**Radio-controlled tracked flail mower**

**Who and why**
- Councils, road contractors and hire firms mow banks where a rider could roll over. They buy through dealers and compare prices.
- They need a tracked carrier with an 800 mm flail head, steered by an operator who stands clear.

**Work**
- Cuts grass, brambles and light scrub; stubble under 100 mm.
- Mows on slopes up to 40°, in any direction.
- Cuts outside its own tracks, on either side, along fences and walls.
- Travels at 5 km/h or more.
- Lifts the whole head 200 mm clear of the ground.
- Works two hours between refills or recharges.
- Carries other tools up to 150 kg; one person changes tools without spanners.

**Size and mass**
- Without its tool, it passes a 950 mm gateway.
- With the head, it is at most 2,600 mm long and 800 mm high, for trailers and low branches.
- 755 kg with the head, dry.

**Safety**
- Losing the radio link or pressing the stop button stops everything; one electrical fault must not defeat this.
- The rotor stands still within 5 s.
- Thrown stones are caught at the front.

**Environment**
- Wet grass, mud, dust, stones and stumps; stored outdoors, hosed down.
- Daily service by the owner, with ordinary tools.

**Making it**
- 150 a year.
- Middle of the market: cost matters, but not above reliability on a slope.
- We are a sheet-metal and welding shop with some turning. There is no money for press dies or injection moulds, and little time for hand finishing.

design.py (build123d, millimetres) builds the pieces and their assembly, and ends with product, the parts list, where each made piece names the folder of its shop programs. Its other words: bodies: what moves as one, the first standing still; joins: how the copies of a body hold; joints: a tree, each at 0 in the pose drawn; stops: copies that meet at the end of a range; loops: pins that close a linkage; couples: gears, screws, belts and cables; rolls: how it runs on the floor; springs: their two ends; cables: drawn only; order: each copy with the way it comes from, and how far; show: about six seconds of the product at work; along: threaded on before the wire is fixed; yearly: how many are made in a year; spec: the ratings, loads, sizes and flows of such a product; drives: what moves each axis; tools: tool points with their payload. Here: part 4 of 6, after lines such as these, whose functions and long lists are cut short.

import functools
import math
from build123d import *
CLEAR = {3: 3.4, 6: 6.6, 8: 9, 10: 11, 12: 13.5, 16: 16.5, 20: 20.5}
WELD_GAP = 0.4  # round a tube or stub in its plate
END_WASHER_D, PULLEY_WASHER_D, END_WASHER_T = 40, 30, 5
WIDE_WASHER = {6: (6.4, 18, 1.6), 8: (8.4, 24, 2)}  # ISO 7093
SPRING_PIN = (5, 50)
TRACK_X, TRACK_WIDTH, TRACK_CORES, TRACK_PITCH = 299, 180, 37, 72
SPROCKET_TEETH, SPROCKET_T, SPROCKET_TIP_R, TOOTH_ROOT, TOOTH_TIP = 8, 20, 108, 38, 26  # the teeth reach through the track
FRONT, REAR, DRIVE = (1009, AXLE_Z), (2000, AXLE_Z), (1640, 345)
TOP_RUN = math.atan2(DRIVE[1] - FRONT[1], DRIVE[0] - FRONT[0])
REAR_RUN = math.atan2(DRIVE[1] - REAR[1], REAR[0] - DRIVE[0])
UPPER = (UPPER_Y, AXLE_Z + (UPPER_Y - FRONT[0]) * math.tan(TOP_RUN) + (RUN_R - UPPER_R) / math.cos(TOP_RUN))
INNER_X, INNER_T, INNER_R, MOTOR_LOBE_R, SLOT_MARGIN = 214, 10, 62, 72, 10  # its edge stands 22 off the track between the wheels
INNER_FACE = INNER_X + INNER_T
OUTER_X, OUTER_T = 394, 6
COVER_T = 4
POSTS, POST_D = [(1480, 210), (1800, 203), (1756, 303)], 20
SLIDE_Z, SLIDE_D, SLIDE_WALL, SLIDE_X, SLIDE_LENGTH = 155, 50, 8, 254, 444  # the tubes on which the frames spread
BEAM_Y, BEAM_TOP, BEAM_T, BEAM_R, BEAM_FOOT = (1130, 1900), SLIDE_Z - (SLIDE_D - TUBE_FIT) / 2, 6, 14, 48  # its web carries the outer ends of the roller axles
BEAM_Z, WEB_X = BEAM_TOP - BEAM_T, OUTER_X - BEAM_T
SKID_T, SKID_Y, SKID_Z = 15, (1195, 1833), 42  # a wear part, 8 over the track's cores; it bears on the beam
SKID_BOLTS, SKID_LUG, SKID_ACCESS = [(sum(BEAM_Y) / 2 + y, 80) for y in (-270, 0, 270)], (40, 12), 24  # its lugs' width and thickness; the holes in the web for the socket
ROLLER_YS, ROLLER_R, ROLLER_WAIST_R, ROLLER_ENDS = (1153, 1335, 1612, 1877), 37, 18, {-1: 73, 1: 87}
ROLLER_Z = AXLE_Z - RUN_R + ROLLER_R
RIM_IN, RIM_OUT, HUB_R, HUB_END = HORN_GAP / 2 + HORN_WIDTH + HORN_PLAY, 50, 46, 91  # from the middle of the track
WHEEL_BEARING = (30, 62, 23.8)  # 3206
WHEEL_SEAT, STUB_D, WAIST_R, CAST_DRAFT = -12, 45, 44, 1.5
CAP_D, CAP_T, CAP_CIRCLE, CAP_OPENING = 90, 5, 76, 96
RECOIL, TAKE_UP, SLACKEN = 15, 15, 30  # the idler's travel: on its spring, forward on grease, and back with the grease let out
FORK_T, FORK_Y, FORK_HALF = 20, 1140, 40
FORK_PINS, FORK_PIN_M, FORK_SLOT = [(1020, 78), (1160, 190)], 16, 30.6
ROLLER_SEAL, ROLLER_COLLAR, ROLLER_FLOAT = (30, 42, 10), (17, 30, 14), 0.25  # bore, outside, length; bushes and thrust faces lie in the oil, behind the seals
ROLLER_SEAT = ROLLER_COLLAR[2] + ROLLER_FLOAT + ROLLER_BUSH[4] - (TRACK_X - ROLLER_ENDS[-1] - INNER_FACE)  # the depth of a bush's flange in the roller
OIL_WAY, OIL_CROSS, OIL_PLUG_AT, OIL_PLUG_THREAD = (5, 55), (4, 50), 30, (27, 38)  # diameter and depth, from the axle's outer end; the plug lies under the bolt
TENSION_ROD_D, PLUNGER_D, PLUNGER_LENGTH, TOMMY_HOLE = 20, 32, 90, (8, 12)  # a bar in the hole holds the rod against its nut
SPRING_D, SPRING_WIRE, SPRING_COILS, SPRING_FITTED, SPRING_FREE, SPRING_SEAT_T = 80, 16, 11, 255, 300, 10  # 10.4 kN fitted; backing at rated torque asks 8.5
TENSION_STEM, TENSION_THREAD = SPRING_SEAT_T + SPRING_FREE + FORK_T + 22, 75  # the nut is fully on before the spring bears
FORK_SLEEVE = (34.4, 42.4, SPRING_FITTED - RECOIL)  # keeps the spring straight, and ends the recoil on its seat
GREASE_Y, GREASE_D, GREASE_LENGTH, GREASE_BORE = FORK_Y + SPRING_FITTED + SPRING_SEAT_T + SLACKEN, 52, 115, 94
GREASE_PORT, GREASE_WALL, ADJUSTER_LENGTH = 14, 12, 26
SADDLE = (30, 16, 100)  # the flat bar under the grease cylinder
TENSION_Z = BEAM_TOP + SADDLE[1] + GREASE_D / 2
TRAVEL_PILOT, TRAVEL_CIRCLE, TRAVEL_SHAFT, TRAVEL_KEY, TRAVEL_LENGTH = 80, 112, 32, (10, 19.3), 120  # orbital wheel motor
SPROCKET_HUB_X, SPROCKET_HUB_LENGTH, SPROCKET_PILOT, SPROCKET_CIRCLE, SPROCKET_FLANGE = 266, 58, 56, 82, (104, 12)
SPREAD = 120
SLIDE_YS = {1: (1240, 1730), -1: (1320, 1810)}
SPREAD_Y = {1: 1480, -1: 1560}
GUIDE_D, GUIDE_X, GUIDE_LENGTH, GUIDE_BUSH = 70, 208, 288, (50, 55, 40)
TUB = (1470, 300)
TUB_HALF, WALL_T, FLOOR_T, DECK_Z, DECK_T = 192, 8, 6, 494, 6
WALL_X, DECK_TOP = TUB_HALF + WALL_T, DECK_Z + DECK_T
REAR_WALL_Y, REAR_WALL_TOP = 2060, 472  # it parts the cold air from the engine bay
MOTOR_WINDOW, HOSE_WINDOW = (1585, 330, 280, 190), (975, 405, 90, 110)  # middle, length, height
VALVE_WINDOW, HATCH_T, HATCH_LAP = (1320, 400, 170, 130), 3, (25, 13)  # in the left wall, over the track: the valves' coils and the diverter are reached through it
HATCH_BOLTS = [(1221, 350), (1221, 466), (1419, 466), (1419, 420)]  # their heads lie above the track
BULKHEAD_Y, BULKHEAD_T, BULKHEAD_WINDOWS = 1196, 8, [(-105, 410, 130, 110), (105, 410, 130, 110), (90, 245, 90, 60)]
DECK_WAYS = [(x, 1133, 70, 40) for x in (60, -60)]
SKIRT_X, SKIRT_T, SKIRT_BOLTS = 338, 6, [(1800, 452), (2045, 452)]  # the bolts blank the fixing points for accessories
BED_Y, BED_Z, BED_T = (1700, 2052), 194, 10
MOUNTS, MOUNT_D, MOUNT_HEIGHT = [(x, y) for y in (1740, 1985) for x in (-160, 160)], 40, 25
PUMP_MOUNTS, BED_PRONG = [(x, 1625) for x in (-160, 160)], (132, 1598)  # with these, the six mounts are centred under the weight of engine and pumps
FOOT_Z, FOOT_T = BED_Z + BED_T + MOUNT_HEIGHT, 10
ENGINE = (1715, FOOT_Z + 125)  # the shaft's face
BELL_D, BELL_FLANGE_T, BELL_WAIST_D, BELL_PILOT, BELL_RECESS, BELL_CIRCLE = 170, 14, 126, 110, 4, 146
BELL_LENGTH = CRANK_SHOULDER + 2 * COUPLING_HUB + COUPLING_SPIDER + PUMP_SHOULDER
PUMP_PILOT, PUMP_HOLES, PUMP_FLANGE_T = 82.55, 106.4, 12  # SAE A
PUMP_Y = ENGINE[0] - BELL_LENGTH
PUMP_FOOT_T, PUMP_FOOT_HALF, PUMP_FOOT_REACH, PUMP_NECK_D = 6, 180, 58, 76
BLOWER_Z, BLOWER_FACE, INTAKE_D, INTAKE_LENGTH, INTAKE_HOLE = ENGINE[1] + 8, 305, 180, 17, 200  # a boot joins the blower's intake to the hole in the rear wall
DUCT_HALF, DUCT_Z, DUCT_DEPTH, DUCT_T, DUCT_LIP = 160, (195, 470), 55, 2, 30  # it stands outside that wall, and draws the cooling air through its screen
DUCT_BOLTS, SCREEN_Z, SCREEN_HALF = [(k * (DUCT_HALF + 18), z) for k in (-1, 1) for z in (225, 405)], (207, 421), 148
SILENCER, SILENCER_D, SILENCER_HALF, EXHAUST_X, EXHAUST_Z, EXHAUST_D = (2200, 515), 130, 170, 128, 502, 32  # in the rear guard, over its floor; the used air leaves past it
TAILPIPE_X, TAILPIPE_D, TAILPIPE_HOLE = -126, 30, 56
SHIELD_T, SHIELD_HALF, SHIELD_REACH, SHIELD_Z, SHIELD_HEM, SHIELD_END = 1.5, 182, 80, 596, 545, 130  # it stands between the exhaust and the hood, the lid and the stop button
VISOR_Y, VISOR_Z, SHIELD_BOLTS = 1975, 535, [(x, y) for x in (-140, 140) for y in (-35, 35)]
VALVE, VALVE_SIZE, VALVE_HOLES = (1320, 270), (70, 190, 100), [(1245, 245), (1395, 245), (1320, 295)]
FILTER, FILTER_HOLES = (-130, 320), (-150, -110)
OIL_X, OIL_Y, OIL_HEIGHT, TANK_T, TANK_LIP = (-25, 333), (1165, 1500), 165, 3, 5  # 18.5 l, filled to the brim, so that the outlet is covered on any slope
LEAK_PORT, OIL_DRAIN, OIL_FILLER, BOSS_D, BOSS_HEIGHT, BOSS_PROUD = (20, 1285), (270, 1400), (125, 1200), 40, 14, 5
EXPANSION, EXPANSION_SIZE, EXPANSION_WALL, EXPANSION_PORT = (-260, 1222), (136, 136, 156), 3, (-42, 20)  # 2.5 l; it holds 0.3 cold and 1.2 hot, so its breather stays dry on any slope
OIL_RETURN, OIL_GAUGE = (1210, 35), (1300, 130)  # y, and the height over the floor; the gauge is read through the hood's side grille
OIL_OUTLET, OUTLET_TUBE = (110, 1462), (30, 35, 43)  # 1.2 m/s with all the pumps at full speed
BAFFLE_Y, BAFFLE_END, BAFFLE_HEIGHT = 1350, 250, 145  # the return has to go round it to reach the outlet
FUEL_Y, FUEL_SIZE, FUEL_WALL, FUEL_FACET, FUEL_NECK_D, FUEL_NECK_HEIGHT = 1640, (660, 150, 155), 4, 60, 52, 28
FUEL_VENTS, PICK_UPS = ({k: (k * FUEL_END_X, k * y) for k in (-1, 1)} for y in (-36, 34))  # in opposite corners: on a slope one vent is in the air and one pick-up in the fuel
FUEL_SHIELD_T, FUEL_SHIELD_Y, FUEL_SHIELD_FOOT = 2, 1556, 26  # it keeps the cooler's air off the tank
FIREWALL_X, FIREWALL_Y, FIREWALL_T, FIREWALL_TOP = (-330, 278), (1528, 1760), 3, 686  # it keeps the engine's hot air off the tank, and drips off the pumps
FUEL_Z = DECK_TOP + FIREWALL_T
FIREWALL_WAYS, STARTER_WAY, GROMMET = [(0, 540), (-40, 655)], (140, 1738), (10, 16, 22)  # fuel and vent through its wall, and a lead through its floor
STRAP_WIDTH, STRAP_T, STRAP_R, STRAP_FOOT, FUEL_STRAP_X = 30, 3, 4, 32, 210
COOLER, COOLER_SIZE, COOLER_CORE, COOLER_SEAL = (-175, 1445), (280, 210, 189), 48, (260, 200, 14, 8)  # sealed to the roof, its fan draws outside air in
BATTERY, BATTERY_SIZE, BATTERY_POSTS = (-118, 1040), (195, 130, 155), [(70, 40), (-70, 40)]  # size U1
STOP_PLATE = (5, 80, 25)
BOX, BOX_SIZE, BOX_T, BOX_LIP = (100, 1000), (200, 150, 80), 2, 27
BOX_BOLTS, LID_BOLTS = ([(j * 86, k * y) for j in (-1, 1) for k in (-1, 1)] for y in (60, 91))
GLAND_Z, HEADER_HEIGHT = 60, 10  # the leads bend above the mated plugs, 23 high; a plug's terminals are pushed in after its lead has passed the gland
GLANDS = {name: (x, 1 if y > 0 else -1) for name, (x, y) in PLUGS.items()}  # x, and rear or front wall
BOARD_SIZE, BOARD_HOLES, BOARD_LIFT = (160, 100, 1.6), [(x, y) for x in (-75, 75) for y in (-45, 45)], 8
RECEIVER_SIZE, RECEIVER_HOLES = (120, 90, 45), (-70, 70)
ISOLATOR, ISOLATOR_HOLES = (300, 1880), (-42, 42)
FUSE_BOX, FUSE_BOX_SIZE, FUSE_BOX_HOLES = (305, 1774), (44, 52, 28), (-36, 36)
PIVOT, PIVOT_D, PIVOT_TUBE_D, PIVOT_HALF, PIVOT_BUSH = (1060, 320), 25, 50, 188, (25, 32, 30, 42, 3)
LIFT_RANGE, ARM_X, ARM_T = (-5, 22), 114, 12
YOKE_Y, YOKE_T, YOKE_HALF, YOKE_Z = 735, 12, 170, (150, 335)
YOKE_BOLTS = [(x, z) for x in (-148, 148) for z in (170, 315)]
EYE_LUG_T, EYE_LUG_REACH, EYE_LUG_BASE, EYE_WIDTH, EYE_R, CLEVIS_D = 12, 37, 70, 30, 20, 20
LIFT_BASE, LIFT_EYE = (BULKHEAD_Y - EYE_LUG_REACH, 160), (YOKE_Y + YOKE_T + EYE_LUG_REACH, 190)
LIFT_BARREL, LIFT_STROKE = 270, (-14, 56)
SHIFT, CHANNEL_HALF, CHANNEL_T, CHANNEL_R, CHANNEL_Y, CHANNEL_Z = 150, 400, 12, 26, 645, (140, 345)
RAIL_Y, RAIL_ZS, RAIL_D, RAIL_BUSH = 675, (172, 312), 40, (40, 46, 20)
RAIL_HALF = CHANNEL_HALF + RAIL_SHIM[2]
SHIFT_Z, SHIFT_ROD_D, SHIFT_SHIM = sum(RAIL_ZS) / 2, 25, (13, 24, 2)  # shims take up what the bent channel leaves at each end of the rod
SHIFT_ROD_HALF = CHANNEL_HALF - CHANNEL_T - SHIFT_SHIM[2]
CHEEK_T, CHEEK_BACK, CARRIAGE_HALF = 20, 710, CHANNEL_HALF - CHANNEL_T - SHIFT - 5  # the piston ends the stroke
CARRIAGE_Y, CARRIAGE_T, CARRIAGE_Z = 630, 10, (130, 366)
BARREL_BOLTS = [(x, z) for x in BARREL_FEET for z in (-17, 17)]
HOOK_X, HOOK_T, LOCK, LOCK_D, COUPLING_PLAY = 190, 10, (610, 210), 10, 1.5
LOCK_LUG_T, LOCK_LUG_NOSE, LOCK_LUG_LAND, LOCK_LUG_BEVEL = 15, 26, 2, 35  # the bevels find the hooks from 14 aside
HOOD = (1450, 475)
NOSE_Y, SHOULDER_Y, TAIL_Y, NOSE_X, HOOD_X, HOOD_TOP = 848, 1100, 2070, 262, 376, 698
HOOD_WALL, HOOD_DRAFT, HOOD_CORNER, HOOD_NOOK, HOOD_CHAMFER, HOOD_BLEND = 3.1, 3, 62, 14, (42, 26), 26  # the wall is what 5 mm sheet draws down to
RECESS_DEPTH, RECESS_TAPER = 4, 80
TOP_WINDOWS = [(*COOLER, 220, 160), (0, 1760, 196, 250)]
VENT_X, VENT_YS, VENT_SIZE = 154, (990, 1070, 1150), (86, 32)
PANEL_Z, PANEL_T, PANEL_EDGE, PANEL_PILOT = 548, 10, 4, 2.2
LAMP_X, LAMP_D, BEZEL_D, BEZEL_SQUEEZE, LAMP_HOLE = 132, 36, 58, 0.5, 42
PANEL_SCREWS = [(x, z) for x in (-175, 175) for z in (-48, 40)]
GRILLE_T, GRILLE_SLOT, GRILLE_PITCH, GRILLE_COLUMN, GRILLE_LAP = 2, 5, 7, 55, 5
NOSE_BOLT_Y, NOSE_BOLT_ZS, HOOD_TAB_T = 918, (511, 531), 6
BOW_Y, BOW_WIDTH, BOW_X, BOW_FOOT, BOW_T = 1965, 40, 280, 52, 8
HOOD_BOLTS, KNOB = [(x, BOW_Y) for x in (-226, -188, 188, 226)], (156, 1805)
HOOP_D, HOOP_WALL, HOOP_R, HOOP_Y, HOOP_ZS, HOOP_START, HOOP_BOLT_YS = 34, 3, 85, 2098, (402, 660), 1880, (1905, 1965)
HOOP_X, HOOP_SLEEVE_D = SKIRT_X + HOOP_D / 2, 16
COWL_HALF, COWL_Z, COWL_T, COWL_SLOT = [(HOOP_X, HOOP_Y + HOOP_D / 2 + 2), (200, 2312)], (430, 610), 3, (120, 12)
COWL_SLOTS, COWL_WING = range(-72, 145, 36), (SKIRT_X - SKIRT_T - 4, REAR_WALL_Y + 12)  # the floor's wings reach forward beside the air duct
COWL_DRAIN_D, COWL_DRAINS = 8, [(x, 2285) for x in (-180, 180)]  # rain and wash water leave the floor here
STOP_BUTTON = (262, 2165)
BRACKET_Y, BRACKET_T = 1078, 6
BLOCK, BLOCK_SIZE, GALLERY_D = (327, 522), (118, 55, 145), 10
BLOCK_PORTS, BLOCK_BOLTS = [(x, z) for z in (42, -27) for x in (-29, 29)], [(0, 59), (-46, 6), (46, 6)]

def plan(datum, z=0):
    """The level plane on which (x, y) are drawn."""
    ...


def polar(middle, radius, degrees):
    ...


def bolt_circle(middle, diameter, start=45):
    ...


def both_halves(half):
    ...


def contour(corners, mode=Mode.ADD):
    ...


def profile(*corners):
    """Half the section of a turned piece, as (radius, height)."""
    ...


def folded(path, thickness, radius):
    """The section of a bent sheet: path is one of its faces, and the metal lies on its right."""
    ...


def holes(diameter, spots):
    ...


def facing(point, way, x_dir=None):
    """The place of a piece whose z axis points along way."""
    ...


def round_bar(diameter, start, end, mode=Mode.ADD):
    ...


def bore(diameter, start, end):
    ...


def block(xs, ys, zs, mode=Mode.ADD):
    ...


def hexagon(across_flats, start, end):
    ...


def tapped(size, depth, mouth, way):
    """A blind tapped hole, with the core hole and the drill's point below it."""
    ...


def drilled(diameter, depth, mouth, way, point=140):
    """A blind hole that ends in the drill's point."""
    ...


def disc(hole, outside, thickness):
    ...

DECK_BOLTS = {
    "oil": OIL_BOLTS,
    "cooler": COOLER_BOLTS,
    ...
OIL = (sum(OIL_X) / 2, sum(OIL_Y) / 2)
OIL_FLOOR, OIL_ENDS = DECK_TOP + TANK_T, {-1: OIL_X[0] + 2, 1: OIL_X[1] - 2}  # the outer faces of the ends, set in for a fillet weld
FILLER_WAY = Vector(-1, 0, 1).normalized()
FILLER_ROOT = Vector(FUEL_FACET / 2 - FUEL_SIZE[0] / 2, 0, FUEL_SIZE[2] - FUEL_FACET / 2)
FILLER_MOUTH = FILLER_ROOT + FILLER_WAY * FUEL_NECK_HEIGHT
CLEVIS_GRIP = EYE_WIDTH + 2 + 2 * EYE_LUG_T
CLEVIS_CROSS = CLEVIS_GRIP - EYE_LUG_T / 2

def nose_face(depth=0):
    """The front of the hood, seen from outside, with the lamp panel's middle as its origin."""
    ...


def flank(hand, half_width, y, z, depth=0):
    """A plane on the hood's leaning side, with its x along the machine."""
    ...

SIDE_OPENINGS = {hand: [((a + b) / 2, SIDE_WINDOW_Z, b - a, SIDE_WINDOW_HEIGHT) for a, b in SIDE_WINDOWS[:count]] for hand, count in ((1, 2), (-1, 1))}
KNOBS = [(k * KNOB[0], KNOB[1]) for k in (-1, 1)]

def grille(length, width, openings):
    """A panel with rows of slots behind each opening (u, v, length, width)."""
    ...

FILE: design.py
def top_grille(window, lap):
    return grille(window[2] + 2 * lap, window[3] + 2 * lap, [(0, 0, *window[2:])])


def make_cooler_grille():
    return top_grille(TOP_WINDOWS[0], GRILLE_LAP)


def make_engine_grille():
    return top_grille(TOP_WINDOWS[1], GRILLE_LAP)


def make_vent_grille():
    return grille(VENT_SIZE[0] + 12, VENT_YS[2] - VENT_YS[0] + VENT_SIZE[1] + 2 * GRILLE_LAP, [(0, y - VENT_YS[1], *VENT_SIZE) for y in VENT_YS])


def make_hood_bow():
    """z = 0 stands on the deck."""
    top = HOOD_TOP - HOOD_WALL - DECK_TOP
    with BuildPart() as part:
        with BuildSketch(Plane.XZ):
            folded(both_halves([(-BOW_X - BOW_FOOT, BOW_T), (-BOW_X, BOW_T), (-BOW_X, top)]), BOW_T, 12)
        extrude(amount=BOW_WIDTH / 2, both=True)
        with BuildSketch(plan((0, BOW_Y), top)):
            for x, y in KNOBS:
                contour([(x - 18, BOW_Y), (x - 18, y - 18, 12), (x + 18, y - 18, 12), (x + 18, BOW_Y)])
        extrude(amount=-BOW_T)
        for x, y in HOOD_BOLTS + KNOBS:
            bore(8, (x, y - BOW_Y, top), (x, y - BOW_Y, top - BOW_T))
        for x, _ in DECK_BOLTS["bow"]:
            bore(CLEAR[6], (x, 0, 0), (x, 0, BOW_T))
    return part.part


def make_hood_knob():
    with BuildPart() as part:
        with BuildSketch():
            SlotOverall(70, 30, rotation=90)
        extrude(amount=9, taper=15)
        round_bar(8, (0, 0, 0), (0, 0, -12))
        round_bar(12, (0, -12, 9), (0, -12, 14))
    return part.part


def make_rear_hoop():
    """The origin is the middle of its top."""
    low, start = HOOP_ZS[0] - HOOP_ZS[1], HOOP_START - HOOP_Y
    with BuildPart() as part:
        with BuildLine() as path:
            FilletPolyline((HOOP_X, start, low), (HOOP_X, 0, low), (HOOP_X, 0, 0), (-HOOP_X, 0, 0), (-HOOP_X, 0, low), (-HOOP_X, start, low), radius=HOOP_R)
        with BuildSketch(Plane(origin=(HOOP_X, start, low), z_dir=(0, 1, 0))):
            Circle(HOOP_D / 2)
            Circle(HOOP_D / 2 - HOOP_WALL, mode=Mode.SUBTRACT)
        sweep(path=path.line)
        for y in HOOP_BOLT_YS:
            bore(HOOP_SLEEVE_D, (-2 * HOOP_X, y - HOOP_Y, low), (2 * HOOP_X, y - HOOP_Y, low))
    return part.part


def make_hoop_sleeve():
    """It takes the bolt's pull across the tube."""
    return disc(CLEAR[8], HOOP_SLEEVE_D - WELD_GAP, HOOP_D)


COWL_PATH = [(-x, y) for x, y in COWL_HALF] + COWL_HALF[::-1]


def make_rear_cowl():
    height = COWL_Z[1] - COWL_Z[0]
    with BuildPart() as part:
        with BuildSketch(plan((0, COWL_HALF[1][1]))):
            folded(COWL_PATH, COWL_T, 6)
        extrude(amount=height)
        with BuildSketch(Plane.XZ):
            with Locations(*((x, height / 2) for x in COWL_SLOTS)):
                SlotOverall(*COWL_SLOT, rotation=90)
            with Locations((TAILPIPE_X, SILENCER[1] - COWL_Z[0])):
                Circle(TAILPIPE_HOLE / 2)
        extrude(amount=COWL_T, mode=Mode.SUBTRACT)
    return part.part


def make_cowl_lid():
    (wide, near), (narrow, far) = COWL_HALF
    with BuildPart() as part:
        with BuildSketch(plan((0, far))):
            contour(both_halves([(wide - 4, near + 4, 3), (narrow, far, 9)]))
            holes(22.5, [STOP_BUTTON])
        extrude(amount=COWL_T)
    return part.part


def make_cowl_floor():
    """It keeps the silencer's heat and the used air from the duct's screen, and grass from the silencer."""
    (wide, near), (narrow, far) = COWL_HALF
    with BuildPart() as part:
        with BuildSketch(plan((0, far))):
            contour(both_halves([(DUCT_HALF + 3, REAR_WALL_Y + DUCT_DEPTH + 3, 3), (DUCT_HALF + 3, COWL_WING[1], 5), (*COWL_WING, 5), (COWL_WING[0], near + 4, 3), (wide - 4, near + 4, 3), (narrow, far, 9)]))
            holes(COWL_DRAIN_D, COWL_DRAINS)
        extrude(amount=-COWL_T)
    return part.part


def make_coupler_block():
    """Its back is z = 0. Each port (M22 x 1.5) meets a gallery that comes up from the underside (M14 x 1.5)."""
    width, depth, height = BLOCK_SIZE
    with BuildPart() as part:
        with BuildSketch():
            RectangleRounded(width, height, 15)
            holes(CLEAR[10], BLOCK_BOLTS)
        extrude(amount=depth)
        for x, y in BLOCK_PORTS:
            level = gallery_level(y)
            tapped(22, 15, (x, y, depth), (0, 0, -1))
            drilled(GALLERY_D, depth - level + GALLERY_D / 2, (x, y, depth), (0, 0, -1))
            tapped(14, 14, (x, -height / 2, level), (0, 1, 0))
            drilled(GALLERY_D, height / 2 + y, (x, -height / 2, level), (0, 1, 0))
    return part.part


def gallery_level(port_y):
    return 12 if port_y > 0 else 34


BANJO_Z, BANJO_LEG = 122, Vector(-22, -42, 8)


def make_hose_coupler():
    """A mated pair of flat-face couplers with a banjo; its leg points down."""
    with BuildPart() as part:
        with BuildSketch(Plane.XZ):
            profile((0, -12), (11, -12), (11, 0), (13, 0), (13, 30), (16, 30, 1), (16, 58, 1), (14, 58), (14, 66), (16, 66, 1), (16, 92, 1), (11, 92), (11, BANJO_Z - 12),
                    (14, BANJO_Z - 12, 2), (14, BANJO_Z + 12, 2), (0, BANJO_Z + 12))
        revolve(axis=Axis.Z)
        hexagon(27, (0, 0, 0), (0, 0, 10))
        hexagon(22, (0, 0, BANJO_Z + 12), (0, 0, BANJO_Z + 19))
        round_bar(15, (0, 0, BANJO_Z), BANJO_LEG + (0, 0, BANJO_Z))
    return part.part


def make_capped_coupler():
    with BuildPart() as part:
        with BuildSketch(Plane.XZ):
            profile((0, -12), (11, -12), (11, 0), (13, 0), (13, 22), (16, 22, 1), (16, 56, 4), (0, 56))
        revolve(axis=Axis.Z)
        hexagon(27, (0, 0, 0), (0, 0, 10))
    return part.part


MULTI_DEPTH, MULTI_PORTS = 150, [(-10, 62), (14, 18), (-28, 18)]


def make_multi_coupler():
    """Both plates, locked by their lever; its back is z = 0 and its y points up."""
    with BuildPart() as part:
        for z, length, size in ((0, 70, (116, 140)), (70, 36, (96, 116)), (106, MULTI_DEPTH - 106, (116, 128))):
            with BuildSketch(Plane.XY.offset(z)):
                with Locations((0, 22 if z else 8)):
                    RectangleRounded(*size, 16)
            extrude(amount=length)
        for x, y in MULTI_PORTS:
            hexagon(28, (x, y, MULTI_DEPTH), (x, y, MULTI_DEPTH + 18))
            round_bar(24, (x, y, MULTI_DEPTH), (x, y, MULTI_DEPTH + 55))
        with BuildSketch(Plane.YZ.offset(-58)):
            contour([(20, 165, 14), (92, 160, 14), (92, 95), (118, 50, 8), (104, 30, 8), (60, 80, 10), (10, 100, 14)])
        extrude(amount=-7)  # cam lever
        round_bar(20, (-60, 103, 46), (45, 103, 46))
        block((-85, 45), (-50, -40), (120, MULTI_DEPTH))  # safety catch
        hexagon(13, (20, -50, 135), (20, -56, 135))
        for spot in BLOCK_BOLTS:
            bore(10, (*spot, 0), (*spot, 22))
    return part.part


# ================================================================ how it goes together
LEFT, RIGHT, AHEAD, BEHIND, UP, DOWN = (1, 0, 0), (-1, 0, 0), (0, -1, 0), (0, 1, 0), (0, 0, 1), (0, 0, -1)
HANDS = {1: "left", -1: "right"}
PLACES, BODIES, JOINS, JOINTS, ORDER, MAIN = {}, {"chassis": []}, [], [], [], []


def copy(piece, place, body):
    PLACES.setdefault(piece, []).append(place)
    name = f"{piece}-{len(PLACES[piece])}"
    BODIES.setdefault(body, []).append(name)
    return name


def step(steps, names, way=None, travel=0, **more):
    steps.append({"put": names, **({"from": list(way), "travel": travel} if way is not None else {}), **more})


def fit(steps, piece, places, body, way=None, travel=0, **more):
    """Puts one copy, or several in one step, and gives their names."""
    names = [copy(piece, place, body) for place in (places if isinstance(places, list) else [places])]
    step(steps, names, way, travel, **more)
    return names if isinstance(places, list) else names[0]


def join(kind, name, *others):
    JOINS.extend([name, other, kind] for other in others)
    return name


def aside(steps, title, inner, way=None, travel=0, **more):
    """Puts in what was built aside."""
    ORDER.append({"group": title, "steps": inner})
    step(steps, ["@" + title], way, travel, **more)


def screw(steps, piece, points, way, body, then=None):
    """Screws or nuts that seat at points and come from way; then leads on out of a hollow."""
    length = float(piece.rpartition("x")[2]) if "x" in piece else 20
    places = [facing(point, way) for point in points]
    if then:
        return fit(steps, piece, places, body, path=[[v * (length + 4) for v in way], then])
    return fit(steps, piece, places, body, way, length + 4)


def on_washers(steps, piece, size, points, way, body):
    fit(steps, f"Wide washer M{size}", [facing(point, way) for point in points], body, way, 20)
    screw(steps, piece, [Vector(point) + Vector(way) * WIDE_WASHER[size][2] for point in points], way, body)


def unit(steps, pieces, place, bodies, way, travel):
    """The fixed and the moving part of a bought unit."""
    names = [copy(piece, place, body) for piece, body in zip(pieces, bodies)]
    step(steps, names, way, travel)
    return names


def joint(name, kind, on, at, axis, **more):
    JOINTS.append({"name": name, "type": kind, "on": on, "moves": name, "at": list(at), "axis": list(axis), **more})
    return name


def across(hand):
    return hand, 0, 0


def end_plate(steps, point, way, body):
    fit(steps, "End washer", facing(point, way), body, way, 120)
    fit(steps, "Bolt M12x25", facing(Vector(point) + Vector(way) * END_WASHER_T, way), body, way, 120)


def build_tub():
    steps, body = [], "chassis"
    floor = fit(steps, "Tub floor", Pos(0, *TUB), body)
    walls = {hand: join("weld", fit(steps, f"{name.title()} wall", Pos(hand * (TUB_HALF + WALL_T / 2), *TUB), body, across(hand), 50), floor) for hand, name in HANDS.items()}
    guides = [(hand, y) for hand in HANDS for y in SLIDE_YS[hand]]
    tubes = [join("weld", fit(steps, "Guide tube", facing((hand * GUIDE_X, y, SLIDE_Z), across(hand)), body, across(hand), 300), walls[hand], floor) for hand, y in guides]
    bulkhead = join("weld", fit(steps, "Bulkhead", Pos(0, BULKHEAD_Y, TUB[1]), body, UP, 400), *walls.values(), floor)
    anchors = [join("weld", fit(steps, "Anchor lug", Pos(hand * (CLEVIS_GRIP - EYE_LUG_T) / 2, *LIFT_BASE), body, AHEAD, 350), bulkhead, floor) for hand in HANDS]
    join("weld", fit(steps, "Engine bed", Pos(0, sum(BED_Y) / 2, BED_Z), body, UP, 320), *walls.values())
    deck = join("weld", fit(steps, "Deck", Pos(0, TUB[0], DECK_Z), body, UP, 50), *walls.values(), bulkhead, *anchors)
    for hand in HANDS:
        join("weld", fit(steps, "Skirt", Pos(hand * (SKIRT_X - SKIRT_T / 2), HOOP_START, DECK_Z), body, across(hand), 50), deck)
        place = facing((hand * BLOCK[0], BRACKET_Y + BRACKET_T / 2, BLOCK[1]), (0, -hand, 0), across(hand))
        join("weld", fit(steps, "Coupler bracket", place, body, across(hand), 150), walls[hand])
        place = Pos(flank(hand, NOSE_X, NOSE_BOLT_Y, NOSE_BOLT_ZS[0], HOOD_WALL + HOOD_TAB_T / 2).origin) * Rot(0, -hand * HOOD_DRAFT, 0)
        join("weld", fit(steps, "Hood tab", place, body, across(hand), 150), deck)
        for (x, y), size in ((BATTERY, BATTERY_SIZE), ((0, FUEL_Y), FUEL_SIZE)):
            join("weld", fit(steps, "Stop plate", Pos(x + hand * (size[0] + STOP_PLATE[0] + 1) / 2, y, DECK_TOP), body, UP, 50), deck)
    aside(MAIN, "tub", steps)
    trims = [*(("Deck trim", Pos(x, y, DECK_Z + DECK_T / 2), deck) for x, y, *_ in DECK_WAYS),
             *((piece, facing((hand * (TUB_HALF + WALL_T / 2), *window[:2]), LEFT, BEHIND), walls[hand])
               for piece, window in (("Wall trim", HOSE_WINDOW), ("Motor trim", MOTOR_WINDOW)) for hand in HANDS),
             *(("Upper trim" if z > TUB[1] else "Lower trim", facing((x, BULKHEAD_Y + BULKHEAD_T / 2, z), AHEAD), bulkhead) for x, z, *_ in BULKHEAD_WINDOWS)]
    for piece, place, plate in trims:
        join("glue", fit(MAIN, piece, place, body, in_place="wound"), plate)  # a strip off the coil, pushed on round the edge
    detours = ([[0, 0, 100], [0, 100, 0]], [[0, -130, 0]], [], [[0, 70, 0], [-100, 0, 0]])  # past deck and engine bed
    for (hand, y), tube, detour in zip(guides, tubes, detours):
        join("press", fit(MAIN, "Guide bush", facing((hand * GUIDE_X, y, SLIDE_Z), across(hand)), body, across(hand), 45), tube)
        place = facing((hand * (GUIDE_X - GUIDE_LENGTH), y, SLIDE_Z), across(-hand))
        join("press", fit(MAIN, "Guide bush", place, body, path=[[-hand * 45, 0, 0], *detour, [0, 0, 450]]), tube)


def build_wheel(steps, piece, name, hub, hand, frame):
    way, spot = across(hand), lambda z: (hand * (TRACK_X + z), *hub)
    body, inner = joint(name, "hinge", frame, spot(0), LEFT), []
    wheel = fit(inner, piece, facing(spot(0), way), body)
    rings = unit(inner, ("Wheel bearing inner", "Wheel bearing outer"), facing(spot(WHEEL_SEAT), way), (frame, body), way, 110)
    join("press", rings[1], wheel)
    aside(steps, name, inner, way, 160)
    end_plate(steps, spot(WHEEL_SEAT + WHEEL_BEARING[2]), way, frame)
    fit(steps, "Wheel sleeve", facing(spot(WHEEL_SEAT + WHEEL_BEARING[2]), way), body, way, 100)
    fit(steps, "Hub cap", facing(spot(HUB_END), way), body, way, 30)
    screw(steps, "Bolt M6x16", [(hand * (TRACK_X + HUB_END + CAP_T), *p) for p in bolt_circle(hub, CAP_CIRCLE)], way, body)
    return wheel

def build_track(hand):
    name, out, inward = HANDS[hand], across(hand), across(-hand)
    at = lambda x, station: (hand * x, *station)
    body = joint(f"{name} spread", "slide", "chassis", at(INNER_X, (SPREAD_Y[hand], SLIDE_Z)), out, range=[0, SPREAD])
    cylinder = unit(MAIN, ("Spread barrel", "Spread rod"), facing(at(-TUB_HALF, (SPREAD_Y[hand], SLIDE_Z)), out), ("chassis", body), out, 420)
    screw(MAIN, "Bolt M12x25", [at(-WALL_X, (SPREAD_Y[hand], SLIDE_Z))], inward, "chassis")

    frame = []
    plate = fit(frame, f"{name.title()} inner plate", Pos(at(INNER_X + INNER_T / 2, DRIVE)), body)
    beam = join("weld", fit(frame, "Track beam", Pos(at(INNER_FACE, (sum(BEAM_Y) / 2, BEAM_Z))) * Rot(0, 0, 90 - 90 * hand), body, out, 50), plate)
    join("weld", beam, *fit(frame, "Skid lug", [Pos(at(TRACK_X - (SKID_T + SKID_LUG[1]) / 2, spot)) for spot in SKID_BOLTS], body, DOWN, 100))
    for y in SLIDE_YS[hand]:
        join("weld", fit(frame, "Slide tube", facing(at(SLIDE_X, (y, SLIDE_Z)), inward), body, inward, 60), plate, beam)
    doubler = join("weld", fit(frame, "Rear doubler", Pos(at(INNER_FACE + FORK_T / 2, REAR)), body, out, 200), plate, beam)
    for piece, hub, seat in (("Axle stub", REAR, doubler), ("Wheel stub", UPPER, plate)):
        join("weld", fit(frame, piece, facing(at(TRACK_X, hub), out), body, out, 200), seat)
    saddle = join("weld", fit(frame, "Grease saddle", facing(at(TRACK_X, (GREASE_Y + (GREASE_LENGTH + SADDLE[2]) / 2, BEAM_TOP + SADDLE[1] / 2)), AHEAD), body, UP, 50), beam)
    grease = join("weld", fit(frame, "Grease cylinder", facing(at(TRACK_X, (GREASE_Y, TENSION_Z)), AHEAD), body, out, 150), saddle)
    for post in POSTS:
        join("weld", fit(frame, "Cover post", facing(at(INNER_FACE, post), out), body, out, 200), plate)
    steps = []
    aside(steps, f"{name} track frame", frame)

    screw(steps, "Adjuster valve", [at(TRACK_X, (GREASE_Y + GREASE_LENGTH, TENSION_Z))], BEHIND, body)
    screw(steps, "Grease nipple", [at(TRACK_X, (GREASE_Y + GREASE_LENGTH + ADJUSTER_LENGTH, TENSION_Z))], BEHIND, body)
    fit(steps, "Track skid", Pos(at(TRACK_X, (BEAM_Y[0], BEAM_Z))), body, DOWN, 100)
    fit(steps, "Bolt M10x25", [facing(at(TRACK_X + SKID_T / 2, spot), out) for spot in SKID_BOLTS], body, out, 120)
    for k, y in enumerate(ROLLER_YS, 1):
        station, inner = (y, ROLLER_Z), []
        roller = joint(f"{name} roller {k}", "hinge", body, at(TRACK_X, station), LEFT)
        shell = fit(inner, "Track roller", facing(at(TRACK_X, station), out), roller)
        for end, reach in ROLLER_ENDS.items():
            join("press", fit(inner, "Roller bush", facing(at(TRACK_X + end * (reach - ROLLER_SEAT), station), across(end * hand)), roller, across(end * hand), 45), shell)
        axle = fit(inner, "Roller axle", facing(at(INNER_FACE, station), out), body, out, 170)
        for (end, reach), face in zip(ROLLER_ENDS.items(), (INNER_FACE, WEB_X)):
            way = across(end * hand)
            join("press", fit(inner, "Thrust collar", facing(at(face - end * ROLLER_COLLAR[2], station), way), body, way, 20), axle)
            join("press", fit(inner, "Roller seal", facing(at(TRACK_X + end * (reach - ROLLER_SEAL[2]), station), way), roller, way, 20), shell)
        fit(inner, "Oil plug", facing(at(WEB_X - OIL_PLUG_AT, station), out), body, out, 40)  # the roller is filled through its axle, and the plug set with sealant
        aside(steps, roller, inner, DOWN, 100)
    screw(steps, "Bolt M10x25", [at(INNER_X, (y, ROLLER_Z)) for y in ROLLER_YS], inward, body)

    along = lambda y: facing(at(TRACK_X, (y, TENSION_Z)), AHEAD)
    seat_y, cartridge, yoke, fork = FORK_Y + SPRING_FITTED + SPRING_SEAT_T, [], [], []
    plunger = joint(f"{name} tensioner", "slide", body, at(TRACK_X, (seat_y, TENSION_Z)), BEHIND, range=[-TAKE_UP, SLACKEN], holds_by="load")  # trapped grease holds it against the track
    fit(cartridge, "Tension rod", along(seat_y), plunger)
    fit(cartridge, "Plunger seal", along(seat_y + PLUNGER_LENGTH - 12), plunger, BEHIND, 20)
    seat = fit(cartridge, "Spring seat", along(seat_y), plunger, AHEAD, TENSION_STEM + 10)
    spring = fit(cartridge, "Recoil spring", along(FORK_Y + SPRING_FITTED), plunger, AHEAD, TENSION_STEM)
    recoil = joint(f"{name} recoil", "slide", plunger, at(TRACK_X, FRONT), BEHIND, range=[0, RECOIL])
    arm = fit(fork, "Fork arm", Pos(at(INNER_FACE + FORK_T / 2, FRONT)), recoil)
    bridge = join("weld", fit(fork, "Fork bridge", facing(at(TRACK_X, (FORK_Y - FORK_T / 2, TENSION_Z)), AHEAD, out), recoil, out, 50), arm)
    sleeve = join("weld", fit(fork, "Fork sleeve", along(FORK_Y + FORK_SLEEVE[2]), recoil, BEHIND, 30), bridge)
    join("weld", fit(fork, "Axle stub", facing(at(TRACK_X, FRONT), out), recoil, out, 130), arm)
    aside(yoke, f"{name} fork", fork)
    wheels = {f"{name} {title}": build_wheel(into, piece, f"{name} {title}", hub, hand, on)
              for into, piece, title, hub, on in ((yoke, "Idler", "front idler", FRONT, recoil), (steps, "Idler", "rear idler", REAR, body), (steps, "Upper wheel", "upper wheel", UPPER, body))}
    aside(cartridge, f"{name} fork with idler", yoke, AHEAD, TENSION_STEM)
    nut = fit(cartridge, "Nut M20", along(FORK_Y - FORK_T), plunger, path=[[0, FORK_T + SPRING_FITTED + SPRING_SEAT_T - TENSION_STEM - 2, 0], [0, 0, 100]])  # it draws the spring up, on the bench
    aside(steps, f"{name} tensioner", cartridge, AHEAD, 620)
    pins = screw(steps, "Fork pin", [at(INNER_FACE, spot) for spot in FORK_PINS], inward, recoil)
    SPRINGS.append({"copy": spring, "from": [recoil, list(at(TRACK_X, (FORK_Y, TENSION_Z)))], "to": [plunger, list(at(TRACK_X, (FORK_Y + SPRING_FITTED, TENSION_Z)))]})
    STOPS.extend([{"joint": recoil, "at": 0, "between": [bridge, nut]}, {"joint": recoil, "at": RECOIL, "between": [sleeve, seat]},
                  {"joint": plunger, "at": -TAKE_UP, "between": [pins[0], plate]}, {"joint": plunger, "at": SLACKEN, "between": [seat, grease]}])

    drive = joint(f"{name} drive", "hinge", body, at(TRACK_X, DRIVE), LEFT)
    phase = math.degrees(TOP_RUN - REAR_RUN) / 2 + 90
    keyed = lambda x: facing(at(x, DRIVE), out, (0, *polar((0, 0), 1, phase)))
    motor = [copy("Travel motor", facing(at(INNER_X, DRIVE), out), body), copy("Travel shaft", keyed(INNER_X), drive)]
    step(steps, motor, inward, 130)
    screw(steps, "Bolt M12x25", [at(INNER_FACE, p) for p in bolt_circle(DRIVE, TRAVEL_CIRCLE)], out, body)
    fit(steps, "Sprocket hub", keyed(SPROCKET_HUB_X), drive, out, 140)
    end_plate(steps, at(SPROCKET_HUB_X + SPROCKET_HUB_LENGTH, DRIVE), out, drive)
    sprocket = fit(steps, "Sprocket", keyed(TRACK_X - SPROCKET_T / 2), drive, out, 120)
    screw(steps, "Bolt M10x30", [at(TRACK_X + SPROCKET_T / 2, p) for p in bolt_circle(DRIVE, SPROCKET_CIRCLE, phase + 45)], out, drive)
    track = fit(steps, "Track", Pos(at(TRACK_X, DRIVE)), body, in_place="wound")  # an endless track, levered on with the grease let out
    COUPLES.extend({"follows": wheel, "drive": drive, "between": [piece, sprocket], "belt": track} for wheel, piece in wheels.items())
    DRIVES.append({"joint": drive, "by": motor, "rated": 400, "peak": 570, "speed": 1040, "brake": True})  # at 140 and 200 bar; 6 km/h
    DRIVES.append({"joint": body, "by": cylinder, "rated": 12000, "peak": 14000, "speed": 30, "brake": True})  # pulling, at 160 bar; check valves hold it

    def finish():
        aside(MAIN, f"{name} track unit", steps, out, 450)
        fit(MAIN, "Bolt M12x25", facing(at(INNER_FACE, (SPREAD_Y[hand], SLIDE_Z)), out), body, path=[[hand * 29, 0, 0], [0, 35, 60], [hand * 250, 0, 0]])  # over the grease cylinder
        fit(MAIN, "Outer plate", Pos(at(OUTER_X + OUTER_T / 2, DRIVE)), body, out, 30)
        screw(MAIN, "Bolt M10x30", [at(OUTER_X + OUTER_T, (y, ROLLER_Z)) for y in ROLLER_YS], out, body)
        fit(MAIN, "Sprocket cover", Pos(at(OUTER_X + OUTER_T - COVER_T / 2, DRIVE)), body, out, 30)
        screw(MAIN, "Bolt M10x20", [at(OUTER_X + OUTER_T, post) for post in POSTS], out, body)

    return finish


def clevis(station, body, lug, onward, pin_way=()):
    pin = fit(MAIN, "Clevis pin", facing((CLEVIS_GRIP / 2, *station), LEFT), body, path=[[70, 0, 0], *pin_way])
    join("press", fit(MAIN, "Spring pin", Pos(CLEVIS_GRIP / 2 - CLEVIS_CROSS, station[0], station[1] - SPRING_PIN[1] / 2), body, path=[[0, 0, 100], onward]), pin, lug)


def build_lift():
    lift = joint("lift", "hinge", "chassis", (0, *PIVOT), RIGHT, range=list(LIFT_RANGE))
    line = Vector(0, *LIFT_EYE) - Vector(0, *LIFT_BASE)
    barrel = joint("lift cylinder", "hinge", "chassis", (0, *LIFT_BASE), RIGHT, range=[-5, 17])
    ram = joint("lift ram", "slide", barrel, (0, *LIFT_BASE), line.normalized(), range=list(LIFT_STROKE))
    cylinder = unit(MAIN, ("Lift barrel", "Lift rod"), facing((0, *LIFT_BASE), line), (barrel, ram), AHEAD, 350)
    clevis(LIFT_BASE, "chassis", "Anchor lug-2", [0, -400, 0])
    DRIVES.append({"joint": lift, "by": cylinder, "rated": 2200, "peak": 2900, "speed": 9, "brake": True})  # 160 bar on a lever of 118 to 158; a valve holds it, and in mowing the float valve opens both chambers to the tank

    steps = []
    yoke = fit(steps, "Lift yoke", Pos(0, YOKE_Y, SHIFT_Z), lift)
    for hand in HANDS:
        join("weld", fit(steps, "Eye lug", Pos(hand * (CLEVIS_GRIP - EYE_LUG_T) / 2, *LIFT_EYE) * Rot(0, 0, 180), lift, BEHIND, 80), yoke)
    arms = [join("weld", fit(steps, "Lift arm", Pos(hand * ARM_X, *PIVOT), lift, BEHIND, 80), yoke) for hand in HANDS]
    tube = join("weld", fit(steps, "Pivot tube", facing((0, *PIVOT), LEFT), lift, LEFT, 400), *arms)
    frame, steps = steps, []
    aside(steps, "lift weldment", frame)
    for hand in HANDS:
        join("press", fit(steps, "Pivot bush", facing((hand * PIVOT_HALF, *PIVOT), across(hand)), lift, across(hand), 35), tube)
    frame = []
    channel = fit(frame, "Shift channel", Pos(0, YOKE_Y, SHIFT_Z), lift)
    for z, way in ((CHANNEL_Z[0] - CHANNEL_T, DOWN), (CHANNEL_Z[1], UP)):
        join("weld", fit(frame, "Channel flange", Pos(0, YOKE_Y, z), lift, way, 30), channel)
    aside(steps, "channel weldment", frame, AHEAD, 80)
    screw(steps, "Bolt M12x25", [(x, YOKE_Y - CHANNEL_T, z) for x, z in YOKE_BOLTS], AHEAD, lift)
    aside(MAIN, "lift frame", steps, AHEAD, 350)
    fit(MAIN, "Pivot pin", facing((0.5 - WALL_X, *PIVOT), LEFT), "chassis", LEFT, 410)
    for hand in HANDS:
        end_plate(MAIN, (hand * WALL_X, *PIVOT), across(hand), "chassis")
    clevis(LIFT_EYE, lift, "Eye lug-2", [0, 0, 250], ([0, 20, 0], [0, 0, 250]))

    shift = joint("shift", "slide", lift, (0, RAIL_Y, SHIFT_Z), LEFT, range=[-SHIFT, SHIFT])
    frame, steps = [], []
    plate = fit(frame, "Carriage plate", Pos(0, CARRIAGE_Y, SHIFT_Z), shift)
    cheeks = {hand: join("weld", fit(frame, "Carriage cheek", Pos(hand * (CARRIAGE_HALF - CHEEK_T / 2), RAIL_Y, SHIFT_Z), shift, BEHIND, 50), plate) for hand in HANDS}
    for hand in HANDS:
        inner_face = (hand * (HOOK_X - HOOK_T / 2 - COUPLING_PLAY - LOCK_LUG_T), *LOCK)
        join("weld", fit(frame, "Lock lug", facing(inner_face, across(hand), (0, 0, -hand)), shift, AHEAD, 50), plate)
    aside(steps, "carriage weldment", frame)
    for hand in HANDS:
        for z in RAIL_ZS:
            join("press", fit(steps, "Rail bush", facing((hand * CARRIAGE_HALF, RAIL_Y, z), across(hand)), shift, across(hand), 25), cheeks[hand])
    cylinder = unit(steps, ("Shift barrel", "Shift rod"), facing((0, RAIL_Y, SHIFT_Z), LEFT), (shift, lift), BEHIND, 70)
    screw(steps, "Bolt M10x25", [(x, CARRIAGE_Y, SHIFT_Z + z) for x, z in BARREL_BOLTS], AHEAD, shift)
    aside(MAIN, "carriage", steps, AHEAD, 150)
    fit(MAIN, "Shift rail", [facing((-RAIL_HALF, RAIL_Y, z), LEFT) for z in RAIL_ZS], lift, LEFT, 2 * RAIL_HALF + 10)
    for hand in HANDS:
        way = across(hand)
        fit(MAIN, "Rail shim", [facing((hand * CHANNEL_HALF, RAIL_Y, z), way) for z in RAIL_ZS], lift, way, 20)
        fit(MAIN, "Rail washer", [facing((hand * RAIL_HALF, RAIL_Y, z), way) for z in RAIL_ZS], lift, way, 20)
        screw(MAIN, "Bolt M12x25", [(hand * (RAIL_HALF + END_WASHER_T), RAIL_Y, z) for z in RAIL_ZS], way, lift)
        fit(MAIN, "Shim pack", facing((hand * SHIFT_ROD_HALF, RAIL_Y, SHIFT_Z), way), lift, AHEAD, 60)
        screw(MAIN, "Bolt M12x30", [(hand * CHANNEL_HALF, RAIL_Y, SHIFT_Z)], way, lift)
    DRIVES.append({"joint": shift, "by": cylinder, "rated": 10000, "peak": 12000, "speed": 75, "brake": True})  # at 160 bar; check valves hold it


def build_valves():
    fit(MAIN, "Valve bank", Pos(TUB_HALF, *VALVE), "chassis", path=[[-100, 0, 0], [0, 80, 0], [0, 0, 400]])
    screw(MAIN, "Bolt M8x20", [(WALL_X, *p) for p in VALVE_HOLES], LEFT, "chassis")
    fit(MAIN, "Return filter", Pos(FILTER[0], BULKHEAD_Y + BULKHEAD_T, FILTER[1]), "chassis", path=[[0, 90, 0], [0, 0, 400]])
    screw(MAIN, "Bolt M8x20", [(x, BULKHEAD_Y, FILTER[1]) for x in FILTER_HOLES], AHEAD, "chassis")
    fit(MAIN, "Valve hatch", Pos(WALL_X, *VALVE_WINDOW[:2]), "chassis", LEFT, 200)
    screw(MAIN, "Bolt M6x10", [(WALL_X + HATCH_T, *p) for p in HATCH_BOLTS], LEFT, "chassis")


def build_power():
    body, steps, face = "chassis", [], Pos(0, *ENGINE)
    crank = joint("engine", "hinge", body, (0, *ENGINE), BEHIND)
    fit(MAIN, "Engine mount", [Pos(x, y, BED_Z + BED_T) for x, y in MOUNTS + PUMP_MOUNTS], body, UP, 320)
    engine, _ = unit(steps, ("Engine", "Crankshaft"), face, (body, crank), None, 0)
    fit(steps, "Jaw coupling", face, crank, AHEAD, 50)
    fit(steps, "Bell housing", facing((0, *ENGINE), AHEAD), body, AHEAD, BELL_LENGTH)
    screw(steps, "Bolt M8x30", [(x, ENGINE[0] - BELL_FLANGE_T, z) for x, z in bolt_circle((0, ENGINE[1]), BELL_CIRCLE)], AHEAD, body)
    unit(steps, ("Pump stack", "Pump shaft"), Pos(0, PUMP_Y, ENGINE[1]), (body, crank), AHEAD, 60)
    fit(steps, "Pump foot", Pos(0, PUMP_Y - PUMP_FLANGE_T, ENGINE[1]), body, DOWN, 120)
    screw(steps, "Bolt M10x35", [(k * PUMP_HOLES / 2, PUMP_Y - PUMP_FLANGE_T - PUMP_FOOT_T, ENGINE[1]) for k in HANDS], AHEAD, body)
    aside(MAIN, "power pack", steps, UP, 320)
    screw(MAIN, "Bolt M10x20", [(x, y, FOOT_Z + FOOT_T) for x, y in MOUNTS], UP, body)
    screw(MAIN, "Bolt M10x16", [(x, y, FOOT_Z + PUMP_FOOT_T) for x, y in PUMP_MOUNTS], UP, body)
    join("press", fit(MAIN, "Intake boot", facing((0, REAR_WALL_Y, BLOWER_Z), BEHIND), body, BEHIND, 45), engine, "Tub floor-1")
    fit(MAIN, "Air duct", facing((0, REAR_WALL_Y + DUCT_DEPTH, sum(DUCT_Z) / 2), BEHIND, RIGHT), body, DOWN, 300)
    screw(MAIN, "Bolt M6x10", [(x, REAR_WALL_Y + DUCT_T, z) for x, z in DUCT_BOLTS], BEHIND, body)
    fit(MAIN, "Heat shield", Pos(0, SILENCER[0], SHIELD_Z), body, UP, 200)
    screw(MAIN, "Bolt M6x10", [(x, SILENCER[0] + y, SHIELD_Z) for x, y in SHIELD_BOLTS], UP, body)


def build_oil_tank():
    body, tank, steps = "chassis", [], []
    base = fit(tank, "Oil tank base", Pos(*OIL, DECK_TOP), body)
    baffle = join("weld", fit(tank, "Tank baffle", Pos(OIL_ENDS[-1] + TANK_T, BAFFLE_Y, OIL_FLOOR), body, UP, 50), base)
    join("weld", fit(tank, "Outlet tube", facing((*OIL_OUTLET, OIL_FLOOR), DOWN), body, DOWN, 30), base)
    shell = join("weld", fit(tank, "Oil tank shell", Pos(*OIL, OIL_FLOOR), body, UP, 200), base)
    ends = {hand: join("weld", fit(tank, piece, Pos(OIL_ENDS[hand] - hand * TANK_T / 2, OIL[1], OIL_FLOOR), body, across(hand), 50), base, shell)
            for hand, piece in ((-1, "Oil tank end"), (1, "Gauge end"))}
    join("weld", baffle, ends[-1])
    on_end = lambda hand, port: (OIL_ENDS[hand] + hand * BOSS_PROUD, port[0], OIL_FLOOR + port[1])
    ports = [("Hose adaptor", (*LEAK_PORT, OIL_FLOOR - BOSS_HEIGHT), DOWN, base), ("Drain plug", (*OIL_DRAIN, OIL_FLOOR - BOSS_HEIGHT), DOWN, base),
             ("Hose adaptor", on_end(-1, OIL_RETURN), RIGHT, ends[-1]), ("Sight glass", on_end(1, OIL_GAUGE), LEFT, ends[1]),
             ("Tank banjo", (*OIL_FILLER, OIL_FLOOR + OIL_HEIGHT + BOSS_PROUD), UP, shell)]
    for _, mouth, way, plate in ports:
        join("weld", fit(tank, "Tank boss", facing(Vector(mouth) - Vector(way) * BOSS_HEIGHT, way), body, way, 30), plate)
    aside(steps, "oil tank weldment", tank)
    for piece, mouth, way, _ in ports:
        screw(steps, piece, [mouth], way, body)
    aside(MAIN, "oil tank", steps, UP, 250)


def build_deck():
    body = "chassis"
    bolt_down = lambda what, thickness: screw(MAIN, "Bolt M6x12" if thickness < 6 else "Bolt M6x16", [(*p, DECK_TOP + thickness) for p in DECK_BOLTS[what]], UP, body)
    build_oil_tank()
    bolt_down("oil", TANK_T)
    fit(MAIN, "Expansion tank", Pos(*EXPANSION, DECK_TOP), body, UP, 200)
    bolt_down("expansion", 4)
    screw(MAIN, "Breather cap", [(*EXPANSION, DECK_TOP + EXPANSION_SIZE[2] + 11)], UP, body)
    steps = []
    wall = fit(steps, "Firewall", Pos(0, FUEL_Y, DECK_TOP), body)
    for point, way in (((*STARTER_WAY, FUEL_Z), UP), *(((x, FIREWALL_Y[1] - FIREWALL_T, z), AHEAD) for x, z in FIREWALL_WAYS)):
        join("snap", fit(steps, "Wall grommet", facing(point, way), body, way, 15), wall)
    aside(MAIN, "firewall", steps, UP, 200)
    steps = []
    tank = fit(steps, "Fuel tank", Pos(0, FUEL_Y, FUEL_Z), body)
    join("weld", fit(steps, "Filler neck", facing(FILLER_ROOT + (0, FUEL_Y, FUEL_Z), tuple(FILLER_WAY)), body, tuple(FILLER_WAY), 15), tank)
    aside(MAIN, "fuel tank with its neck", steps, UP, 200)
    screw(MAIN, "Fuel cap", [FILLER_MOUTH + (0, FUEL_Y, FUEL_Z)], tuple(FILLER_WAY), body)
    fit(MAIN, "Fuel strap", [Pos(k * FUEL_STRAP_X, FUEL_Y, FUEL_Z) for k in HANDS], body, UP, 200)
    fit(MAIN, "Fuel shield", Pos(0, FUEL_Y, FUEL_Z + STRAP_T), body, UP, 200)
    screw(MAIN, "Bolt M6x16", [(x, y, FUEL_Z + STRAP_T + FUEL_SHIELD_T * (y < FUEL_Y)) for x, y in DECK_BOLTS["fuel"]], UP, body)
    for hand in HANDS:
        on_top = lambda spot, lift=0: Pos(spot[0], FUEL_Y + spot[1], FUEL_Z + FUEL_SIZE[2] + lift) * Rot(0, 0, 90 * hand)
        grommet = join("press", fit(MAIN, "Fuel grommet", on_top(FUEL_VENTS[hand]), body, UP, 50), tank)
        join("press", fit(MAIN, "Vent valve", on_top(FUEL_VENTS[hand], 3), body, UP, 50), grommet)
        join("press", fit(MAIN, "Fuel pick-up", on_top(PICK_UPS[hand]), body, UP, 200), tank)
    cooler = fit(MAIN, "Oil cooler", Pos(*COOLER, DECK_TOP), body, UP, 200)
    bolt_down("cooler", 4)
    join("glue", fit(MAIN, "Cooler seal", Pos(*COOLER, DECK_TOP + COOLER_SIZE[2]), body, UP, 50), cooler)
    battery = fit(MAIN, "Battery", Pos(*BATTERY, DECK_TOP), body, UP, 200)
    fit(MAIN, "Battery strap", Pos(*BATTERY, DECK_TOP), body, UP, 200)
    bolt_down("battery", STRAP_T)
    fit(MAIN, "Isolator", Pos(*ISOLATOR, DECK_TOP), body, UP, 200)
    bolt_down("isolator", 4)
    fit(MAIN, "Fuse box", Pos(*FUSE_BOX, DECK_TOP), body, UP, 200)
    bolt_down("fuses", 4)
    join("clamp", fit(MAIN, "Post fuse", Pos(*BATTERY, DECK_TOP) * Pos(*BATTERY_POSTS[0], BATTERY_SIZE[2]), body, UP, 50), battery)

    steps, spot = [], lambda x, y, z: (BOX[0] + x, BOX[1] + y, DECK_TOP + z)
    base = fit(steps, "Box base", Pos(spot(0, 0, 0)), body)
    join("press", base, *fit(steps, "Standoff", [Pos(spot(*p, 0)) for p in BOARD_HOLES], body, DOWN, 15))
    fit(steps, "Driver board", Pos(spot(0, 0, BOX_T + BOARD_LIFT)), body, UP, 20)
    screw(steps, "Screw M3x6", [spot(*p, BOX_T + BOARD_LIFT + BOARD_SIZE[2]) for p in BOARD_HOLES], UP, body)
    top, back = BOX_SIZE[2], BOX_SIZE[1] / 2
    for wall in (1, -1):
        row = [x for x, side_of_box in GLANDS.values() if side_of_box == wall]
        screw(steps, "Gland", [spot(x, wall * back, GLAND_Z) for x in row], (0, wall, 0), body)
        screw(steps, "Gland nut", [spot(x, wall * (back - BOX_T), GLAND_Z) for x in row], (0, -wall, 0), body, [0, 0, 60])
    aside(MAIN, "board in its box", steps, UP, 200)
    bolt_down("box", BOX_T)
    steps = []
    fit(steps, "Box cover", Pos(spot(0, 0, top)), body)
    fit(steps, "Receiver", Pos(spot(0, 0, top + BOX_T)), body, UP, 30)
    screw(steps, "Bolt M6x16", [spot(x, 0, top + BOX_T + 4) for x in RECEIVER_HOLES], UP, body)
    screw(steps, "Nut M6", [spot(x, 0, top) for x in RECEIVER_HOLES], DOWN, body)
    aside(MAIN, "box cover", steps, UP, 200)
    screw(MAIN, "Bolt M6x16", [spot(*p, top + BOX_T) for p in LID_BOLTS], UP, body)
    for wall in (1, -1):
        nuts = [facing(spot(x, y, top - BOX_T), DOWN) for x, y in LID_BOLTS if y * wall > 0]
        fit(MAIN, "Nut M6", nuts, body, path=[[0, 0, -14], [0, wall * 25, 0], [0, 0, 200]])
    fit(MAIN, "Hood bow", Pos(0, BOW_Y, DECK_TOP), body, UP, 220)
    bolt_down("bow", BOW_T)


def build_couplers():
    body, back = "chassis", BRACKET_Y + BRACKET_T
    on_block = lambda hand, spots, y: [(hand * BLOCK[0] + u, y, BLOCK[1] + v) for u, v in spots]
    fit(MAIN, "Coupler block", facing((BLOCK[0], BRACKET_Y, BLOCK[1]), AHEAD), body, AHEAD, 200)
    screw(MAIN, "Bolt M10x75", on_block(1, BLOCK_BOLTS, BRACKET_Y - BLOCK_SIZE[1]), AHEAD, body)
    screw(MAIN, "Nut M10", on_block(1, BLOCK_BOLTS, back), BEHIND, body)
    screw(MAIN, "Capped coupler", on_block(1, BLOCK_PORTS[2:], BRACKET_Y - BLOCK_SIZE[1]), AHEAD, body)
    screw(MAIN, "Hose coupler", on_block(1, BLOCK_PORTS[:2], BRACKET_Y - BLOCK_SIZE[1]), AHEAD, body)
    fit(MAIN, "Multi-coupler", facing((-BLOCK[0], BRACKET_Y, BLOCK[1]), AHEAD), body, AHEAD, 200)
    screw(MAIN, "Bolt M10x25", on_block(-1, BLOCK_BOLTS, back), BEHIND, body)


def build_rear_guard():
    body, steps, guard = "chassis", [], []
    hoop = fit(steps, "Rear hoop", Pos(0, HOOP_Y, HOOP_ZS[1]), body)
    for hand in HANDS:
        join("weld", hoop, *fit(steps, "Hoop sleeve", [facing((hand * SKIRT_X, y, HOOP_ZS[0]), across(hand)) for y in HOOP_BOLT_YS], body, across(hand), 40))
    cowl = join("weld", fit(steps, "Rear cowl", Pos(0, COWL_HALF[1][1], COWL_Z[0]), body, BEHIND, 50), hoop)
    join("weld", fit(steps, "Cowl lid", Pos(0, COWL_HALF[1][1], COWL_Z[1]), body, BEHIND, 220), cowl)
    join("weld", fit(steps, "Cowl floor", Pos(0, COWL_HALF[1][1], COWL_Z[0]), body, DOWN, 60), cowl)
    aside(guard, "rear guard's weldment", steps)
    fit(guard, "Stop button", Pos(*STOP_BUTTON, COWL_Z[1] + COWL_T), body, UP, 60)
    fit(guard, "Button nut", facing((*STOP_BUTTON, COWL_Z[1]), DOWN), body, path=[[0, 0, -50], [0, -320, 0]])
    aside(MAIN, "rear guard", guard, BEHIND, 450)
    for hand in HANDS:
        screw(MAIN, "Bolt M8x50", [(hand * (SKIRT_X + HOOP_D), y, HOOP_ZS[0]) for y in HOOP_BOLT_YS], across(hand), body)
        on_washers(MAIN, "Bolt M8x16", 8, [(hand * SKIRT_X, *spot) for spot in SKIRT_BOLTS], across(hand), body)
        screw(MAIN, "Nut M8", [(hand * (SKIRT_X - SKIRT_T), y, HOOP_ZS[0]) for y in HOOP_BOLT_YS], across(-hand), body, [0, 450, 0])

def build_hood():
    body, steps, roof = "chassis", [], HOOD_TOP - HOOD_WALL
    hood = fit(steps, "Hood", Pos(0, *HOOD), body)
    for hand in HANDS:
        join("glue", hood, *fit(steps, "Side grille", [Location(flank(hand, HOOD_X, y, z, HOOD_WALL)) for y, z, *_ in SIDE_OPENINGS[hand]], body, across(-hand), 20))
        join("glue", hood, fit(steps, "Vent grille", Pos(hand * VENT_X, VENT_YS[1], roof), body, DOWN, 240))
    join("glue", hood, fit(steps, "Cooler grille", Pos(*TOP_WINDOWS[0][:2], roof), body, DOWN, 240))
    join("glue", hood, fit(steps, "Engine grille", Pos(*TOP_WINDOWS[1][:2], roof - RECESS_DEPTH), body, DOWN, 240))
    out = tuple(nose_face().z_dir)
    panel = fit(steps, "Lamp panel", Location(nose_face()), body, out, 20)
    screw(steps, "Tapping screw 3x9", [nose_face(HOOD_WALL).from_local_coords(p) for p in PANEL_SCREWS], tuple(-nose_face().z_dir), body)
    for hand in HANDS:
        place = Location(nose_face(-PANEL_T)) * Pos(hand * LAMP_X, 0)
        bezel = join("press", fit(steps, "Lamp bezel", place, body, out, 20), panel)
        join("press", fit(steps, "Lamp", place, body, out, 45), bezel)
    aside(MAIN, "hood", steps, UP, 260)
    on_washers(MAIN, "Bolt M8x16", 8, [(*p, HOOD_TOP) for p in HOOD_BOLTS], UP, body)
    screw(MAIN, "Hood knob", [(*p, HOOD_TOP) for p in KNOBS], UP, body)
    for hand in HANDS:
        walls = [flank(hand, NOSE_X, NOSE_BOLT_Y, z) for z in NOSE_BOLT_ZS]
        on_washers(MAIN, "Screw M6x12", 6, [wall.origin for wall in walls], tuple(walls[0].z_dir), body)
